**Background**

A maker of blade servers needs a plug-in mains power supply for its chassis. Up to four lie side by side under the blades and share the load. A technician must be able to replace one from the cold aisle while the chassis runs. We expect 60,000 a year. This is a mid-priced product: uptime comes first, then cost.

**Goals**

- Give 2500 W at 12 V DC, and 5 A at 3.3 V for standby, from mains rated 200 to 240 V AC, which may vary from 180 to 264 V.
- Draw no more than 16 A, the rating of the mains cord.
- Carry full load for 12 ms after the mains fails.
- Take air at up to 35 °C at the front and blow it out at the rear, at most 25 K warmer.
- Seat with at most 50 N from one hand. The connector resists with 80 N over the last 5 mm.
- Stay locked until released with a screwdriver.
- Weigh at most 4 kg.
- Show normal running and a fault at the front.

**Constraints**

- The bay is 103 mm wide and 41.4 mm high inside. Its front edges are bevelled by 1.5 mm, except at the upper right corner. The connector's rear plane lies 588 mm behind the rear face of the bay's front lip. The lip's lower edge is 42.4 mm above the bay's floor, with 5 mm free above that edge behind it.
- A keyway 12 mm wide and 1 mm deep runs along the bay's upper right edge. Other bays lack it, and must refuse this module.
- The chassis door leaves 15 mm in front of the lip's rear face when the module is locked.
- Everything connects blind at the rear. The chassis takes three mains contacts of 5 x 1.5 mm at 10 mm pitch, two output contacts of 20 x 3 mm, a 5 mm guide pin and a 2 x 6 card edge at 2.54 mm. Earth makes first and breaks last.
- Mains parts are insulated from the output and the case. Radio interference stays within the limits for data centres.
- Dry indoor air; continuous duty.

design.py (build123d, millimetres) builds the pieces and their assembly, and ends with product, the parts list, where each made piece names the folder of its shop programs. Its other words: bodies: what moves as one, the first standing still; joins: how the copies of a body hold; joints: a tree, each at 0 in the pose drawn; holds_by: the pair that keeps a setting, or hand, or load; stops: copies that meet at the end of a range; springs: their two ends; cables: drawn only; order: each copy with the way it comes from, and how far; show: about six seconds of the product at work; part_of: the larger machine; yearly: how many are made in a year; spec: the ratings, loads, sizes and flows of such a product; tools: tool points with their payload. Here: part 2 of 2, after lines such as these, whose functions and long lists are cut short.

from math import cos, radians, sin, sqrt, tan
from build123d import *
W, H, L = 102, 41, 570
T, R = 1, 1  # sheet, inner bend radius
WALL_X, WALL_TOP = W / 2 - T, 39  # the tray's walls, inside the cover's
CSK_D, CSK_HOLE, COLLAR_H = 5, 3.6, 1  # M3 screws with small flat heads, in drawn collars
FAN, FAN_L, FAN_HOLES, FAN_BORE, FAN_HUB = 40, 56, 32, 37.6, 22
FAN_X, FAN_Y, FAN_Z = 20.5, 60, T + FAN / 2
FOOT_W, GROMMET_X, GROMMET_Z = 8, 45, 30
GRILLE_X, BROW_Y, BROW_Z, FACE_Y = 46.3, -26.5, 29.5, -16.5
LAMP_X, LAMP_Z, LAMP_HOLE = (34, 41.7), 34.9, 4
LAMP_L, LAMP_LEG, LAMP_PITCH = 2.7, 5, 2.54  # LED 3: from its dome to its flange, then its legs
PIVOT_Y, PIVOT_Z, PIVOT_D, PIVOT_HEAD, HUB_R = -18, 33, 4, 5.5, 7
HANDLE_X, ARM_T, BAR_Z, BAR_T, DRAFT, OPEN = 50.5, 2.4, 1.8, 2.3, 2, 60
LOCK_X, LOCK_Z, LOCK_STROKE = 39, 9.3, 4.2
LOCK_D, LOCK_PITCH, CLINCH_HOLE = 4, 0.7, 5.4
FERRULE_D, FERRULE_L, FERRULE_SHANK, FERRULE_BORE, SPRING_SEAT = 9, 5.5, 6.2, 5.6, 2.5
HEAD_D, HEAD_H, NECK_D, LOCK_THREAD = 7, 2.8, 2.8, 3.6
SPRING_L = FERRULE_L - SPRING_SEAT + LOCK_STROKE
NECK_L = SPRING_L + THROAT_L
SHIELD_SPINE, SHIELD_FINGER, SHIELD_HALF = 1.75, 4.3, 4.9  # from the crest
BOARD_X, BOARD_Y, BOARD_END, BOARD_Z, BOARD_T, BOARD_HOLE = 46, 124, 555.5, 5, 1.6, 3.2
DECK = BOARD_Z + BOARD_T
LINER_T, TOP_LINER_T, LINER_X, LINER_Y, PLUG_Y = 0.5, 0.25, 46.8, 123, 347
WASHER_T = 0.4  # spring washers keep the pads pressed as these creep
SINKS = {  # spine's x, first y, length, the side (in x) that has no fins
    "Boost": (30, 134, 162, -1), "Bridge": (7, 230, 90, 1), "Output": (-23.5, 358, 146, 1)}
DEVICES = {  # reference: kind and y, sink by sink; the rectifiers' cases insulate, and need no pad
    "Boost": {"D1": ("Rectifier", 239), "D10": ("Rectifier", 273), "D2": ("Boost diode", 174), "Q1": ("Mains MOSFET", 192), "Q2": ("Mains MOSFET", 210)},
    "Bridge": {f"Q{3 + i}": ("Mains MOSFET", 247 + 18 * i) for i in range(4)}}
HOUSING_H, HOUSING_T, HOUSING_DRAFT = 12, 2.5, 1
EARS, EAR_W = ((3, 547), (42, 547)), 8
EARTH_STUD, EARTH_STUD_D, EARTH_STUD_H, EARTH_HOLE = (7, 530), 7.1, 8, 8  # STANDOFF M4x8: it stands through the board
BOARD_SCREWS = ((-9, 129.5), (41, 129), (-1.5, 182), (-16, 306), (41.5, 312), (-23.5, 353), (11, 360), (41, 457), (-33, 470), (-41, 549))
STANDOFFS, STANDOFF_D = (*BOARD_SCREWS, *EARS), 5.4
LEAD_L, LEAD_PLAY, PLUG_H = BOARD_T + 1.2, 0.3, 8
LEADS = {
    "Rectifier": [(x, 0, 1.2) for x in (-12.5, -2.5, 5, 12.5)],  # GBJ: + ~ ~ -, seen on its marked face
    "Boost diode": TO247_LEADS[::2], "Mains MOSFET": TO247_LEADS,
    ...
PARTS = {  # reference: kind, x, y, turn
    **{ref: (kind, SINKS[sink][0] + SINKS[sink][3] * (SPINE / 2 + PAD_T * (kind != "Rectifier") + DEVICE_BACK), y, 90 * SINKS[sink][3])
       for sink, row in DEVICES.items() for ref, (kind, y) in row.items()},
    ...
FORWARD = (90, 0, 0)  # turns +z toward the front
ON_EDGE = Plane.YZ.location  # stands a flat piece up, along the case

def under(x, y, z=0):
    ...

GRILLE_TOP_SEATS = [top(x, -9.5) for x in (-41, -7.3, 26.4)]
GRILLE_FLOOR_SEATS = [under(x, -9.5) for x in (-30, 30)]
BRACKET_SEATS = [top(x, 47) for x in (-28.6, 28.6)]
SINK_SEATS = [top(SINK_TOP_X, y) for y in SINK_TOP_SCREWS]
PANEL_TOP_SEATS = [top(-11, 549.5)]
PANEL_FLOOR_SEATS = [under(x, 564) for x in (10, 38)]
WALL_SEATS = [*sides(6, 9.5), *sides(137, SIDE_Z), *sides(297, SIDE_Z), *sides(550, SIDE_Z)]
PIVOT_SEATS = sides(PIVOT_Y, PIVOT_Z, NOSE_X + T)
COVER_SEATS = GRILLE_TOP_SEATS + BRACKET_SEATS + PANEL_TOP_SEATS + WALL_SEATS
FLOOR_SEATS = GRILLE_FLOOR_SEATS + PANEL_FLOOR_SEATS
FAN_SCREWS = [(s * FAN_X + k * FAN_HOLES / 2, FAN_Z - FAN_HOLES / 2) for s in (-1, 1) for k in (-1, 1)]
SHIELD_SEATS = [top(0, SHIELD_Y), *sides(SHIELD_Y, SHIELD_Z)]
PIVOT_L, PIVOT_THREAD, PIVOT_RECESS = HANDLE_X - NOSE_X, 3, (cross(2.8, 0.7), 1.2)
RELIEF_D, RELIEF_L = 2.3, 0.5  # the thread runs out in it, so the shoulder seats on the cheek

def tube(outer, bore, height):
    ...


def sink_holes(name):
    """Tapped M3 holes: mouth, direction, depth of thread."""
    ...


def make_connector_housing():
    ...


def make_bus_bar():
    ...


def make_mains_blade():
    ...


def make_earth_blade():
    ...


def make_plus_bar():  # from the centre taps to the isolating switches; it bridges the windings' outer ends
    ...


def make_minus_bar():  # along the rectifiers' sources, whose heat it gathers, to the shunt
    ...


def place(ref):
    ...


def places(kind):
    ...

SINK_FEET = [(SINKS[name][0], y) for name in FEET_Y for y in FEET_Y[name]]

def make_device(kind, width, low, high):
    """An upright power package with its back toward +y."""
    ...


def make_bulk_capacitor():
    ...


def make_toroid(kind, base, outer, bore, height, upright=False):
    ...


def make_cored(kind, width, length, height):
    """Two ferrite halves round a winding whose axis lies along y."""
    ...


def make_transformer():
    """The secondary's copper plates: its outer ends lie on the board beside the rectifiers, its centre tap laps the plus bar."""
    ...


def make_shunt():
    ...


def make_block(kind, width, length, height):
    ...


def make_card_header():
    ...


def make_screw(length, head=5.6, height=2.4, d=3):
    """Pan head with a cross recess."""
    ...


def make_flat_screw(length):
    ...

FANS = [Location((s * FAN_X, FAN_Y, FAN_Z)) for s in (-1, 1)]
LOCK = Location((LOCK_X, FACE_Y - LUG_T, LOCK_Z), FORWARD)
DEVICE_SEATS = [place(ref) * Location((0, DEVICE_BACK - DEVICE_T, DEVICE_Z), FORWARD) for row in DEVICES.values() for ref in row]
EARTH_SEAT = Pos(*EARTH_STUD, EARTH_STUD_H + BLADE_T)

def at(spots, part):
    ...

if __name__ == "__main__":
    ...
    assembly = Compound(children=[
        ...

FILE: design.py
        Location() * make_connector_housing(),  # Connector housing-1
        *at(places("Bus bar"), ON_EDGE * make_bus_bar()),  # Bus bar
        *at(places("Plus bar"), ON_EDGE * make_plus_bar()),  # Plus bar
        *at(places("Minus bar"), make_minus_bar()),  # Minus bar
        *at(places("Mains blade"), ON_EDGE * make_mains_blade()),  # Mains blade

        *at(places("Earth blade"), ON_EDGE * make_earth_blade()),  # Earth blade
        *at(places("Rectifier"), make_device("Rectifier", 30, 6.5, 26.5)),  # Rectifier
        *at(places("Boost diode"), make_device("Boost diode", 16, 4, 25)),  # Boost diode
        *at(places("Mains MOSFET"), make_device("Mains MOSFET", 16, 4, 25)),  # Mains MOSFET
        *at(places("Bulk capacitor"), make_bulk_capacitor()),  # Bulk capacitor
        *at(places("Filter choke"), make_toroid("Filter choke", (22, 18), 28, 10, 16, True)),  # Filter choke
        *at(places("Boost choke"), make_toroid("Boost choke", (20, 30), 34, 12, 27)),  # Boost choke
        *at(places("Resonant choke"), make_cored("Resonant choke", 19, 27, 22)),  # Resonant choke
        *at(places("Transformer"), make_transformer()),  # Transformer
        *at(places("Shunt"), make_shunt()),  # Shunt
        *at(places("Fan header"), make_block("Fan header", 10, 4.5, PLUG_H)),  # Fan header
        *at(places("Lamp header"), make_block("Lamp header", 8, 4.5, PLUG_H)),  # Lamp header
        *at(places("Card header"), make_card_header()),  # Card header
        *at([Pos(x, y) for x, y in STANDOFFS], tube(STANDOFF_D, 3, BOARD_Z)),  # Standoff
        Pos(*EARTH_STUD) * tube(EARTH_STUD_D, 4, EARTH_STUD_H),  # Earth stud-1
        EARTH_SEAT * tube(8, 4.3, 0.5),  # Toothed washer-1
        EARTH_SEAT * Pos(0, 0, 0.5) * make_screw(8, 8, 3.1, 4),  # Earth screw-1
        *at(DEVICE_SEATS, tube(6, 3.2, WASHER_T)),  # Spring washer
        *at(COVER_SEATS + FLOOR_SEATS, make_flat_screw(4)),  # Case screw
        *at(SINK_SEATS, make_flat_screw(6)),  # Sink top screw
        *at([Pos(x, y, DECK) for x, y in BOARD_SCREWS], make_screw(6)),  # Board screw
        *at(DEVICE_SEATS, Pos(0, 0, WASHER_T) * make_screw(10)),  # Long screw
        *at([under(x, y, BOARD_Z) for x, y in SINK_FEET] + [Pos(x, y, DECK + HOUSING_T) for x, y in EARS], make_screw(8)),  # Screw
        *at([Location((x, FAN_Y - T, z), FORWARD) for x, z in FAN_SCREWS], make_screw(10, 7.6, 3.3, 4)),  # Fan screw
    ])


def made(name, material, finish, **more):
    return {name: {"folder": name.lower().replace(" ", "_"), "material": material, "finish": finish, **more}}


def bought(name, what, material, finish, grams, **more):
    return {name: {"bought": what, "material": material, "finish": finish, "grams": grams, **more}}


def thread(male, start, end, d=3, pitch=0.5):
    return {"male": male, "d": d, "pitch": pitch, "from": list(start), "to": list(end)}


def collar_threads(seats):
    return [thread(False, (seat * Pos(0, 0, -T)).position, (seat * Pos(0, 0, -2 * T - COLLAR_H)).position) for seat in seats]


def sink_threads(name):
    return [thread(False, mouth, Vector(mouth) + Vector(way) * depth) for mouth, way, depth in sink_holes(name)]


def flat_screw(name, length):
    return bought(name, f"countersunk screw M3 x {length}, small head 5, cross recess, locking patch", "steel", "zinc steel", 0.3, threads=[thread(True, (0, 0, -1), (0, 0, -length))])


def copies(name, count, first=1):
    return [f"{name}-{i}" for i in range(first, first + count)]


def copy_of(ref):
    kind = PARTS[ref][0]
    return f"{kind}-{[r for r in PARTS if PARTS[r][0] == kind].index(ref) + 1}"


def put(names, way, travel):
    return {"put": names, "from": way, "travel": travel}


def hooked(copy, seat):
    """One row of a strip's hooks goes in first; it is then swung down until the other row snaps."""
    out = Plane(seat).z_dir
    return {"put": [copy], "turn": {"at": list((seat * Pos(0, 0.1 - SHIELD_HALF, -T)).position), "axis": list(Plane(seat).x_dir), "angle": 40},
            "path": [list(0.3 * out + Vector(0, -0.4, 0)), list(10 * out)]}


def sink_group(name, first):
    way, count = [SINKS[name][3], 0, 0], len(DEVICES[name])
    return {"group": name, "steps": [{"put": [f"{name} sink-1"]}, put([f"{name} pad-1"], way, 10),
                                     put([copy_of(ref) for ref in DEVICES[name]], way, 15),
                                     put(copies("Spring washer", count, first), way, 10), put(copies("Long screw", count, first), way, 20)]}


def lead(colour, *points):
    return {"d": 0.9, "finish": f"{colour} rubber", "through": [["case", list(point), list(way)] for point, way in points]}


def loom(i, ref, pin):
    """The leads cross behind the fans, and pass the mains parts outside the liner, in the duct between it and the tray's wall."""
    duct, z = -(LINER_X + WALL_X - T) / 2, WALL_TOP - 0.5
    plug = (place(ref) * Pos(LEADS[PARTS[ref][0]][pin][0], 0, PLUG_H)).position
    return [*[((x, FAN_Y + FAN_L + 3 + i % 3, z - i // 3), LEFT) for x in (-12, -40)], *[((duct, y, z - i), Y) for y in (LINER_Y + 2, PLUG_Y - 7)],
            ((-40, plug.Y, z - i), X), (tuple(plug), BELOW)]


def fan_leads(x, first, ref):
    return [lead(colour, ((x, FAN_Y + FAN_L, 34.5 - i), Y), *loom(first + i, ref, i)) for i, colour in enumerate(("black", "red", "yellow", "blue"))]


def lamp_lead(i):
    u, v = i // 2 - 0.5, i % 2 - 0.5
    return lead("black" if i % 2 else "red", ((LAMP_X[i // 2], BROW_Y + LAMP_L + LAMP_LEG, LAMP_Z + v * LAMP_PITCH), Y),
                *[((GROMMET_X + u, y, GROMMET_Z + v), Y) for y in (FAN_Y - 6, FAN_Y + FAN_L - 2)],
                ((30, FAN_Y + FAN_L + 5 + u, 37.5 + v), LEFT), *loom(i, "J10", 1 if i % 2 else i))


SHEET, FAN_UNIT = "galvanised steel DX51D", "counter-rotating fan 40 x 56 12 V 15 W 28 CFM 600 Pa, four wires"
LOCK_UNIT = "press-in captive panel screw M4, head sunk in its sleeve, knurled shank for a 6.2 hole, with its spring"
X, Y, Z, LEFT, FRONT, BELOW = [1, 0, 0], [0, 1, 0], [0, 0, 1], [-1, 0, 0], [0, -1, 0], [0, 0, -1]
SHIELDS = ("Top shield-1", "Side shield-1", "Side shield-2")
IN_PASTE = [["T1", "T2", "J4", "J5", "J13"], ["R1", "J12"]]  # set in paste, and soldered with the surface parts in the vapour phase
LAPS = [("T1", "J12"), ("T2", "J12"), ("R1", "J13"), ("R1", "J5")]
ON_BOARD = [ref for ref in PARTS if not any(ref in row for row in (*DEVICES.values(), *IN_PASTE)) and PARTS[ref][0] != "Card header"]
ROTORS = [(f"{end} rotor {i + 1}", f"{end.title()} rotor-{i + 1}", fan) for end in ("inlet", "outlet") for i, fan in enumerate(FANS)]

product = {
    "name": "2500 W hot-plug power supply for a blade chassis",
    "yearly": 60000,
    "part_of": "blade chassis",
    "pieces": {
        **made("Tray", SHEET, "zinc steel", threads=collar_threads(WALL_SEATS + PIVOT_SEATS)),
        **made("Cover", SHEET, "zinc steel"),
        **made("Grille", "steel DC01", "zinc steel", threads=collar_threads(GRILLE_TOP_SEATS + GRILLE_FLOOR_SEATS)),

        **made("Fan bracket", SHEET, "zinc steel", threads=collar_threads(BRACKET_SEATS)),
        **made("Rear panel", SHEET, "zinc steel", threads=collar_threads(PANEL_TOP_SEATS + PANEL_FLOOR_SEATS)),
        **made("Handle", "zinc", "#274a5a paint"),

        **made("Pivot screw", "cold-heading steel C10C", "zinc steel", threads=[thread(True, (0, 0, -RELIEF_L), (0, 0, -PIVOT_THREAD))]),
        **made("Top shield", "stainless spring steel 301", "stainless steel", flexible=True),
        **made("Side shield", "stainless spring steel 301", "stainless steel", flexible=True),
        **made("Rating label", "PET", "white plastic"),
        **made("Serial label", "PET", "white plastic"),
        **made("Liner", "PC V0", "black plastic"),
        **made("Top liner", "PC V0", "black plastic"),
        **made("Main board", "FR4", "green"),
        **made("Primary card", "FR4", "green"),
        **made("Secondary card", "FR4", "green"),
        **{k: v for name in SINKS for k, v in made(f"{name} sink", "aluminium 6063-T6", "aluminium", threads=sink_threads(name)).items()},
        **{k: v for name in SINKS for k, v in made(f"{name} pad", "silicone", "grey rubber").items()},  # filled to conduct heat
        **made("Connector housing", "PBT-GF30 V0", "black plastic"),
        **made("Bus bar", "copper", "tin"),
        **made("Plus bar", "copper", "tin"),
        **made("Minus bar", "copper", "tin"),
        **made("Mains blade", "brass C260", "tin"),
        **made("Earth blade", "brass C260", "tin"),
        **bought("Captive screw", LOCK_UNIT, "steel", "zinc steel", 1.5, threads=[thread(True, (0, 0, -NECK_L), (0, 0, -NECK_L - LOCK_THREAD), LOCK_D, LOCK_PITCH)]),
        **bought("Ferrule", LOCK_UNIT, "steel", "zinc steel", 3.2),
        **bought("Spring", LOCK_UNIT, "stainless steel 304", "stainless steel", 0.1),
        **bought("Fan frame", FAN_UNIT, "PBT-GF30 V0", "black plastic", 50),
        **bought("Inlet rotor", FAN_UNIT, "PBT-GF30 V0", "black plastic", 15),
        **bought("Outlet rotor", FAN_UNIT, "PBT-GF30 V0", "black plastic", 15),
        **bought("Fan label", FAN_UNIT, "PET", "white plastic", 0.1),
        **bought("Lamp holder", "snap-in holder for a 3 mm LED", "PA6 V0", "black plastic", 0.2, flexible=True),
        **bought("Green lamp", "LED 3 mm green, 2 V 10 mA, with two sleeved leads", "epoxy", "#2f6f5a plastic", 0.1),
        **bought("Amber lamp", "LED 3 mm amber, 2 V 10 mA, with two sleeved leads", "epoxy", "#8a7428 plastic", 0.1),
        **bought("Grommet", "rubber grommet for a 4 mm hole, 4 x 2.5, 1 mm panel", "rubber", "black rubber", 0.1, flexible=True),
        **bought("Rectifier", "bridge rectifier 35 A 800 V, insulated case, one of two that share the current, loss 12 W", "epoxy", "black plastic", 7),
        **bought("Boost diode", "SiC diode 20 A 650 V, TO-247, loss 10 W", "epoxy", "black plastic", 6),
        **bought("Mains MOSFET", "MOSFET 650 V 45 milliohm, TO-247, loss 8 W", "epoxy", "black plastic", 6),
        **bought("Bulk capacitor", "electrolytic capacitor 470 uF 450 V, 30 x 50, sleeved", "aluminium", "#1c1c22 plastic", 50),
        **bought("Filter choke", "common-mode choke 2 x 2 mH 18 A, loss 3 W", "ferrite and enamelled copper", "copper", 40),
        **bought("Boost choke", "powder-core choke 200 uH 18 A, loss 14 W", "iron powder and enamelled copper", "copper", 110),
        **bought("Resonant choke", "ferrite choke 8 uH 18 A, 38 A peak, loss 5 W", "ferrite", "dark grey plastic", 40),
        **bought("Transformer", "ferrite transformer 1250 W, 8 : 1 + 1, gapped to 20 uH, copper plate secondary, reinforced, loss 16 W", "ferrite", "#d9b520 plastic", 140),
        **bought("Shunt", "four-terminal bar shunt 0.1 milliohm 250 A, loss 4 W", "copper", "copper", 10),
        **bought("Fan header", "wire-to-board header 1 x 4, 2 mm pitch, with its keyed friction-lock plug", "PA6 V0", "white plastic", 0.5),
        **bought("Lamp header", "wire-to-board header 1 x 3, 2 mm pitch, with its keyed friction-lock plug", "PA6 V0", "white plastic", 0.4),
        **bought("Card header", "pin header 2 x 13, 2 mm pitch, angled", "brass", "black plastic", 1),
        **bought("Toothed washer", "toothed lock washer M4", "spring steel", "zinc steel", 0.1),  # drawn without its teeth
        **bought("Spring washer", "curved spring washer M3, 3.2 x 6 x 0.4", "spring steel", "zinc steel", 0.06),  # drawn pressed flat
        **bought("Standoff", "self-clinching standoff M3 x 5, wide body for a 5.4 hole", "steel", "zinc steel", 0.7, threads=[thread(False, (0, 0, BOARD_Z), (0, 0, 0))]),
        **flat_screw("Case screw", 4),
        **flat_screw("Sink top screw", 6),
        "Clinch nut": {"bought": "CLINCH M4"},
        "Earth stud": {"bought": "STANDOFF M4x8"},
        "Earth screw": {"bought": "ISO7045 M4x8"},
        "Wave washer": {"bought": "DIN137 M4"},
        "Board screw": {"bought": "ISO7045 M3x6"},
        "Screw": {"bought": "ISO7045 M3x8"},
        "Long screw": {"bought": "ISO7045 M3x10"},
        "Fan screw": {"bought": "TAPPING 4x10"},
    },
    "bodies": {"case": ["Tray-1"], "handle": ["Handle-1", "Ferrule-1", "Spring-1"], "lock": ["Captive screw-1"], **{name: [copy] for name, copy, _ in ROTORS}},
    "joins": [
        ["Ferrule-1", "Handle-1", "press"], ["Grommet-1", "Fan bracket-1", "snap"],
        ["Liner-1", "Tray-1", "glue"], ["Top liner-1", "Cover-1", "glue"], ["Output pad-1", "Output sink-1", "glue"],
        ["Rating label-1", "Cover-1", "glue"], ["Serial label-1", "Cover-1", "glue"],
        # Nut and standoffs are self-clinching: the sheet flows into a groove under a head, and neither is drawn
        ["Clinch nut-1", "Grille-1", "press"], *[[copy, "Tray-1", "press"] for copy in (*copies("Standoff", len(STANDOFFS)), "Earth stud-1")],
        *[[copy, "Cover-1", "snap"] for copy in SHIELDS],
        *[[copy, "Grille-1", "snap"] for copy in copies("Lamp holder", 2)],
        *[[copy, "Tray-1", "glue"] for copy in copies("Pivot screw", 2)],  # thread locker: the handle turns on them
        ["Green lamp-1", "Lamp holder-1", "press"], ["Amber lamp-1", "Lamp holder-2", "press"],
        *[[copy_of(ref), "Main board-1", "solder"] for ref in PARTS], *[[copy_of(a), copy_of(b), "solder"] for a, b in LAPS],
        *[[copy, "Main board-1", "glue"] for copy in (*copies("Bulk capacitor", 3), "Boost choke-1")],
        ["Primary card-1", "Card header-1", "solder"], ["Secondary card-1", "Card header-2", "solder"]],
    "joints": [
        {"name": "lever", "type": "hinge", "on": "case", "moves": "handle", "at": [0, PIVOT_Y, PIVOT_Z], "axis": LEFT, "range": [0, OPEN], "holds_by": ["Wave washer-1", "Handle-1"]},
        # With the handle shut, the screw slides 0.7 to its nut and goes the rest of its way by the thread
        {"name": "lock", "type": "turn-slide", "on": "handle", "moves": "lock", "at": list(LOCK.position), "axis": Y, "range": [0, LOCK_STROKE]},
        *[{"name": name, "type": "hinge", "on": "case", "moves": name, "at": list(fan.position), "axis": Y} for name, _, fan in ROTORS]],
    "stops": [{"joint": "lever", "at": 0, "between": ["Handle-1", "Grille-1"]}, {"joint": "lever", "at": OPEN, "between": ["Handle-1", "Tray-1"]},
              {"joint": "lock.slide", "at": 0, "between": ["Captive screw-1", "Ferrule-1"]},
              {"joint": "lock.slide", "at": LOCK_STROKE, "between": ["Captive screw-1", "Ferrule-1"]}],
    "springs": [{"copy": "Spring-1", "from": ["handle", list((LOCK * Pos(0, 0, SPRING_SEAT)).position)],
                 "to": ["lock", list((LOCK * Pos(0, 0, SPRING_SEAT + SPRING_L)).position)]}],
    "cables": [*fan_leads(-2.5, 4, "J8"), *fan_leads(2.5, 8, "J9"), *map(lamp_lead, range(4))],
    "order": [  # all three plugs go in before the cover
        {"put": ["Tray-1"]}, put([*copies("Standoff", len(STANDOFFS)), "Earth stud-1"], BELOW, 10), put(["Liner-1"], Z, 45),
        sink_group("Boost", 1), sink_group("Bridge", 1 + len(DEVICES["Boost"])),
        *[{"group": card, "steps": [{"put": [f"{card} card-1"]}, put([f"Card header-{i + 1}"], way, 10)]} for i, (card, way) in enumerate((("Primary", X), ("Secondary", LEFT)))],
        {"group": "board", "steps": [
            {"put": ["Main board-1"]}, *[put([copy_of(ref) for ref in refs], Z, 40) for refs in IN_PASTE],
            *[put([f"@{group}"], Z, 40) for group in (*DEVICES, "Primary", "Secondary")], put(copies("Screw", len(SINK_FEET)), BELOW, 15),
            put([copy_of(ref) for ref in ON_BOARD], Z, 40), put(["Connector housing-1"], Y, 30)]},
        put(["@board"], Z, 45), put(["Toothed washer-1"], Z, 40),
        put([*copies("Board screw", len(BOARD_SCREWS)), *copies("Screw", len(EARS), 1 + len(SINK_FEET)), "Earth screw-1"], Z, 45),
        put(["Rear panel-1"], Y, 30),
        {"group": "fans", "steps": [
            {"put": ["Fan bracket-1"]}, put(["Grommet-1"], FRONT, 10),
            *[put([f"{part}-{i}" for part in ("Fan frame", "Inlet rotor", "Outlet rotor", "Fan label")], Y, 20) for i in (1, 2)],
            put(copies("Fan screw", 4), FRONT, 20)]},
        put(["@fans"], Z, 45),
        {"group": "front", "steps": [{"put": ["Grille-1"]}, put(["Clinch nut-1"], Y, 20),
                                     put(copies("Lamp holder", 2), FRONT, 15), put(["Green lamp-1", "Amber lamp-1"], Y, 10)]},
        put(["@front"], FRONT, 30),
        {"group": "lid", "steps": [{"put": ["Cover-1"]}, put(["Top liner-1", "Output sink-1"], BELOW, 45),
                                   put(copies("Sink top screw", 3), Z, 10), put(["Output pad-1"], BELOW, 20)]},
        put(["@lid"], Z, 45), put(copies("Case screw", 6), Z, 10), put(copies("Case screw", 14)[6::2], X, 10),
        put(copies("Case screw", 14)[7::2], LEFT, 10), put(copies("Case screw", 4, 15), BELOW, 10),
        *map(hooked, SHIELDS, SHIELD_SEATS), put(["Rating label-1", "Serial label-1"], Z, 10),
        {"group": "lever", "steps": [{"put": ["Handle-1"]}, put(["Ferrule-1", "Spring-1", "Captive screw-1"], FRONT, 15)]},
        put(["@lever"], FRONT, 30), put(copies("Wave washer", 2), Z, 20), put(["Pivot screw-1"], X, 10), put(["Pivot screw-2"], LEFT, 10)],
    "show": [{"move": {"lever": OPEN}, "seconds": 1.2}, {"move": {"lever": 0}, "seconds": 1.2},
             {"move": {"lock.slide": LOCK_STROKE, "lock.turn": 1800}, "seconds": 1.3}, {"light": True, "seconds": 0.3},
             {"move": {name: 1800 if "inlet" in name else -1800 for name, _, _ in ROTORS}, "seconds": 2, "steady": True}],
    "spec": {"size": [None, W, None], "grams": 3200, "volts": 230, "watts": 2500,  # what it gives; it draws its loss as well
             "mates": [["Fan frame-1", "fan 40"]],
             "swap": {"pull": FRONT, "grip": "Handle-1", "release": "lever", "tools": True, "undo": ["Captive screw-1"]},
             "air": {"in": FRONT, "watts": 247, "rise": 20, "inlet": 35},
             "amps": {"Bus bar-1": 208, "Bus bar-2": 208, "Plus bar-1": 208, "Minus bar-1": 208, "Mains blade-1": 16, "Mains blade-2": 16},
             "live": {"Mains blade-1": 230, "Mains blade-2": 230}},  # inside the case the primary parts' leads are bare too, at up to 600 V
}
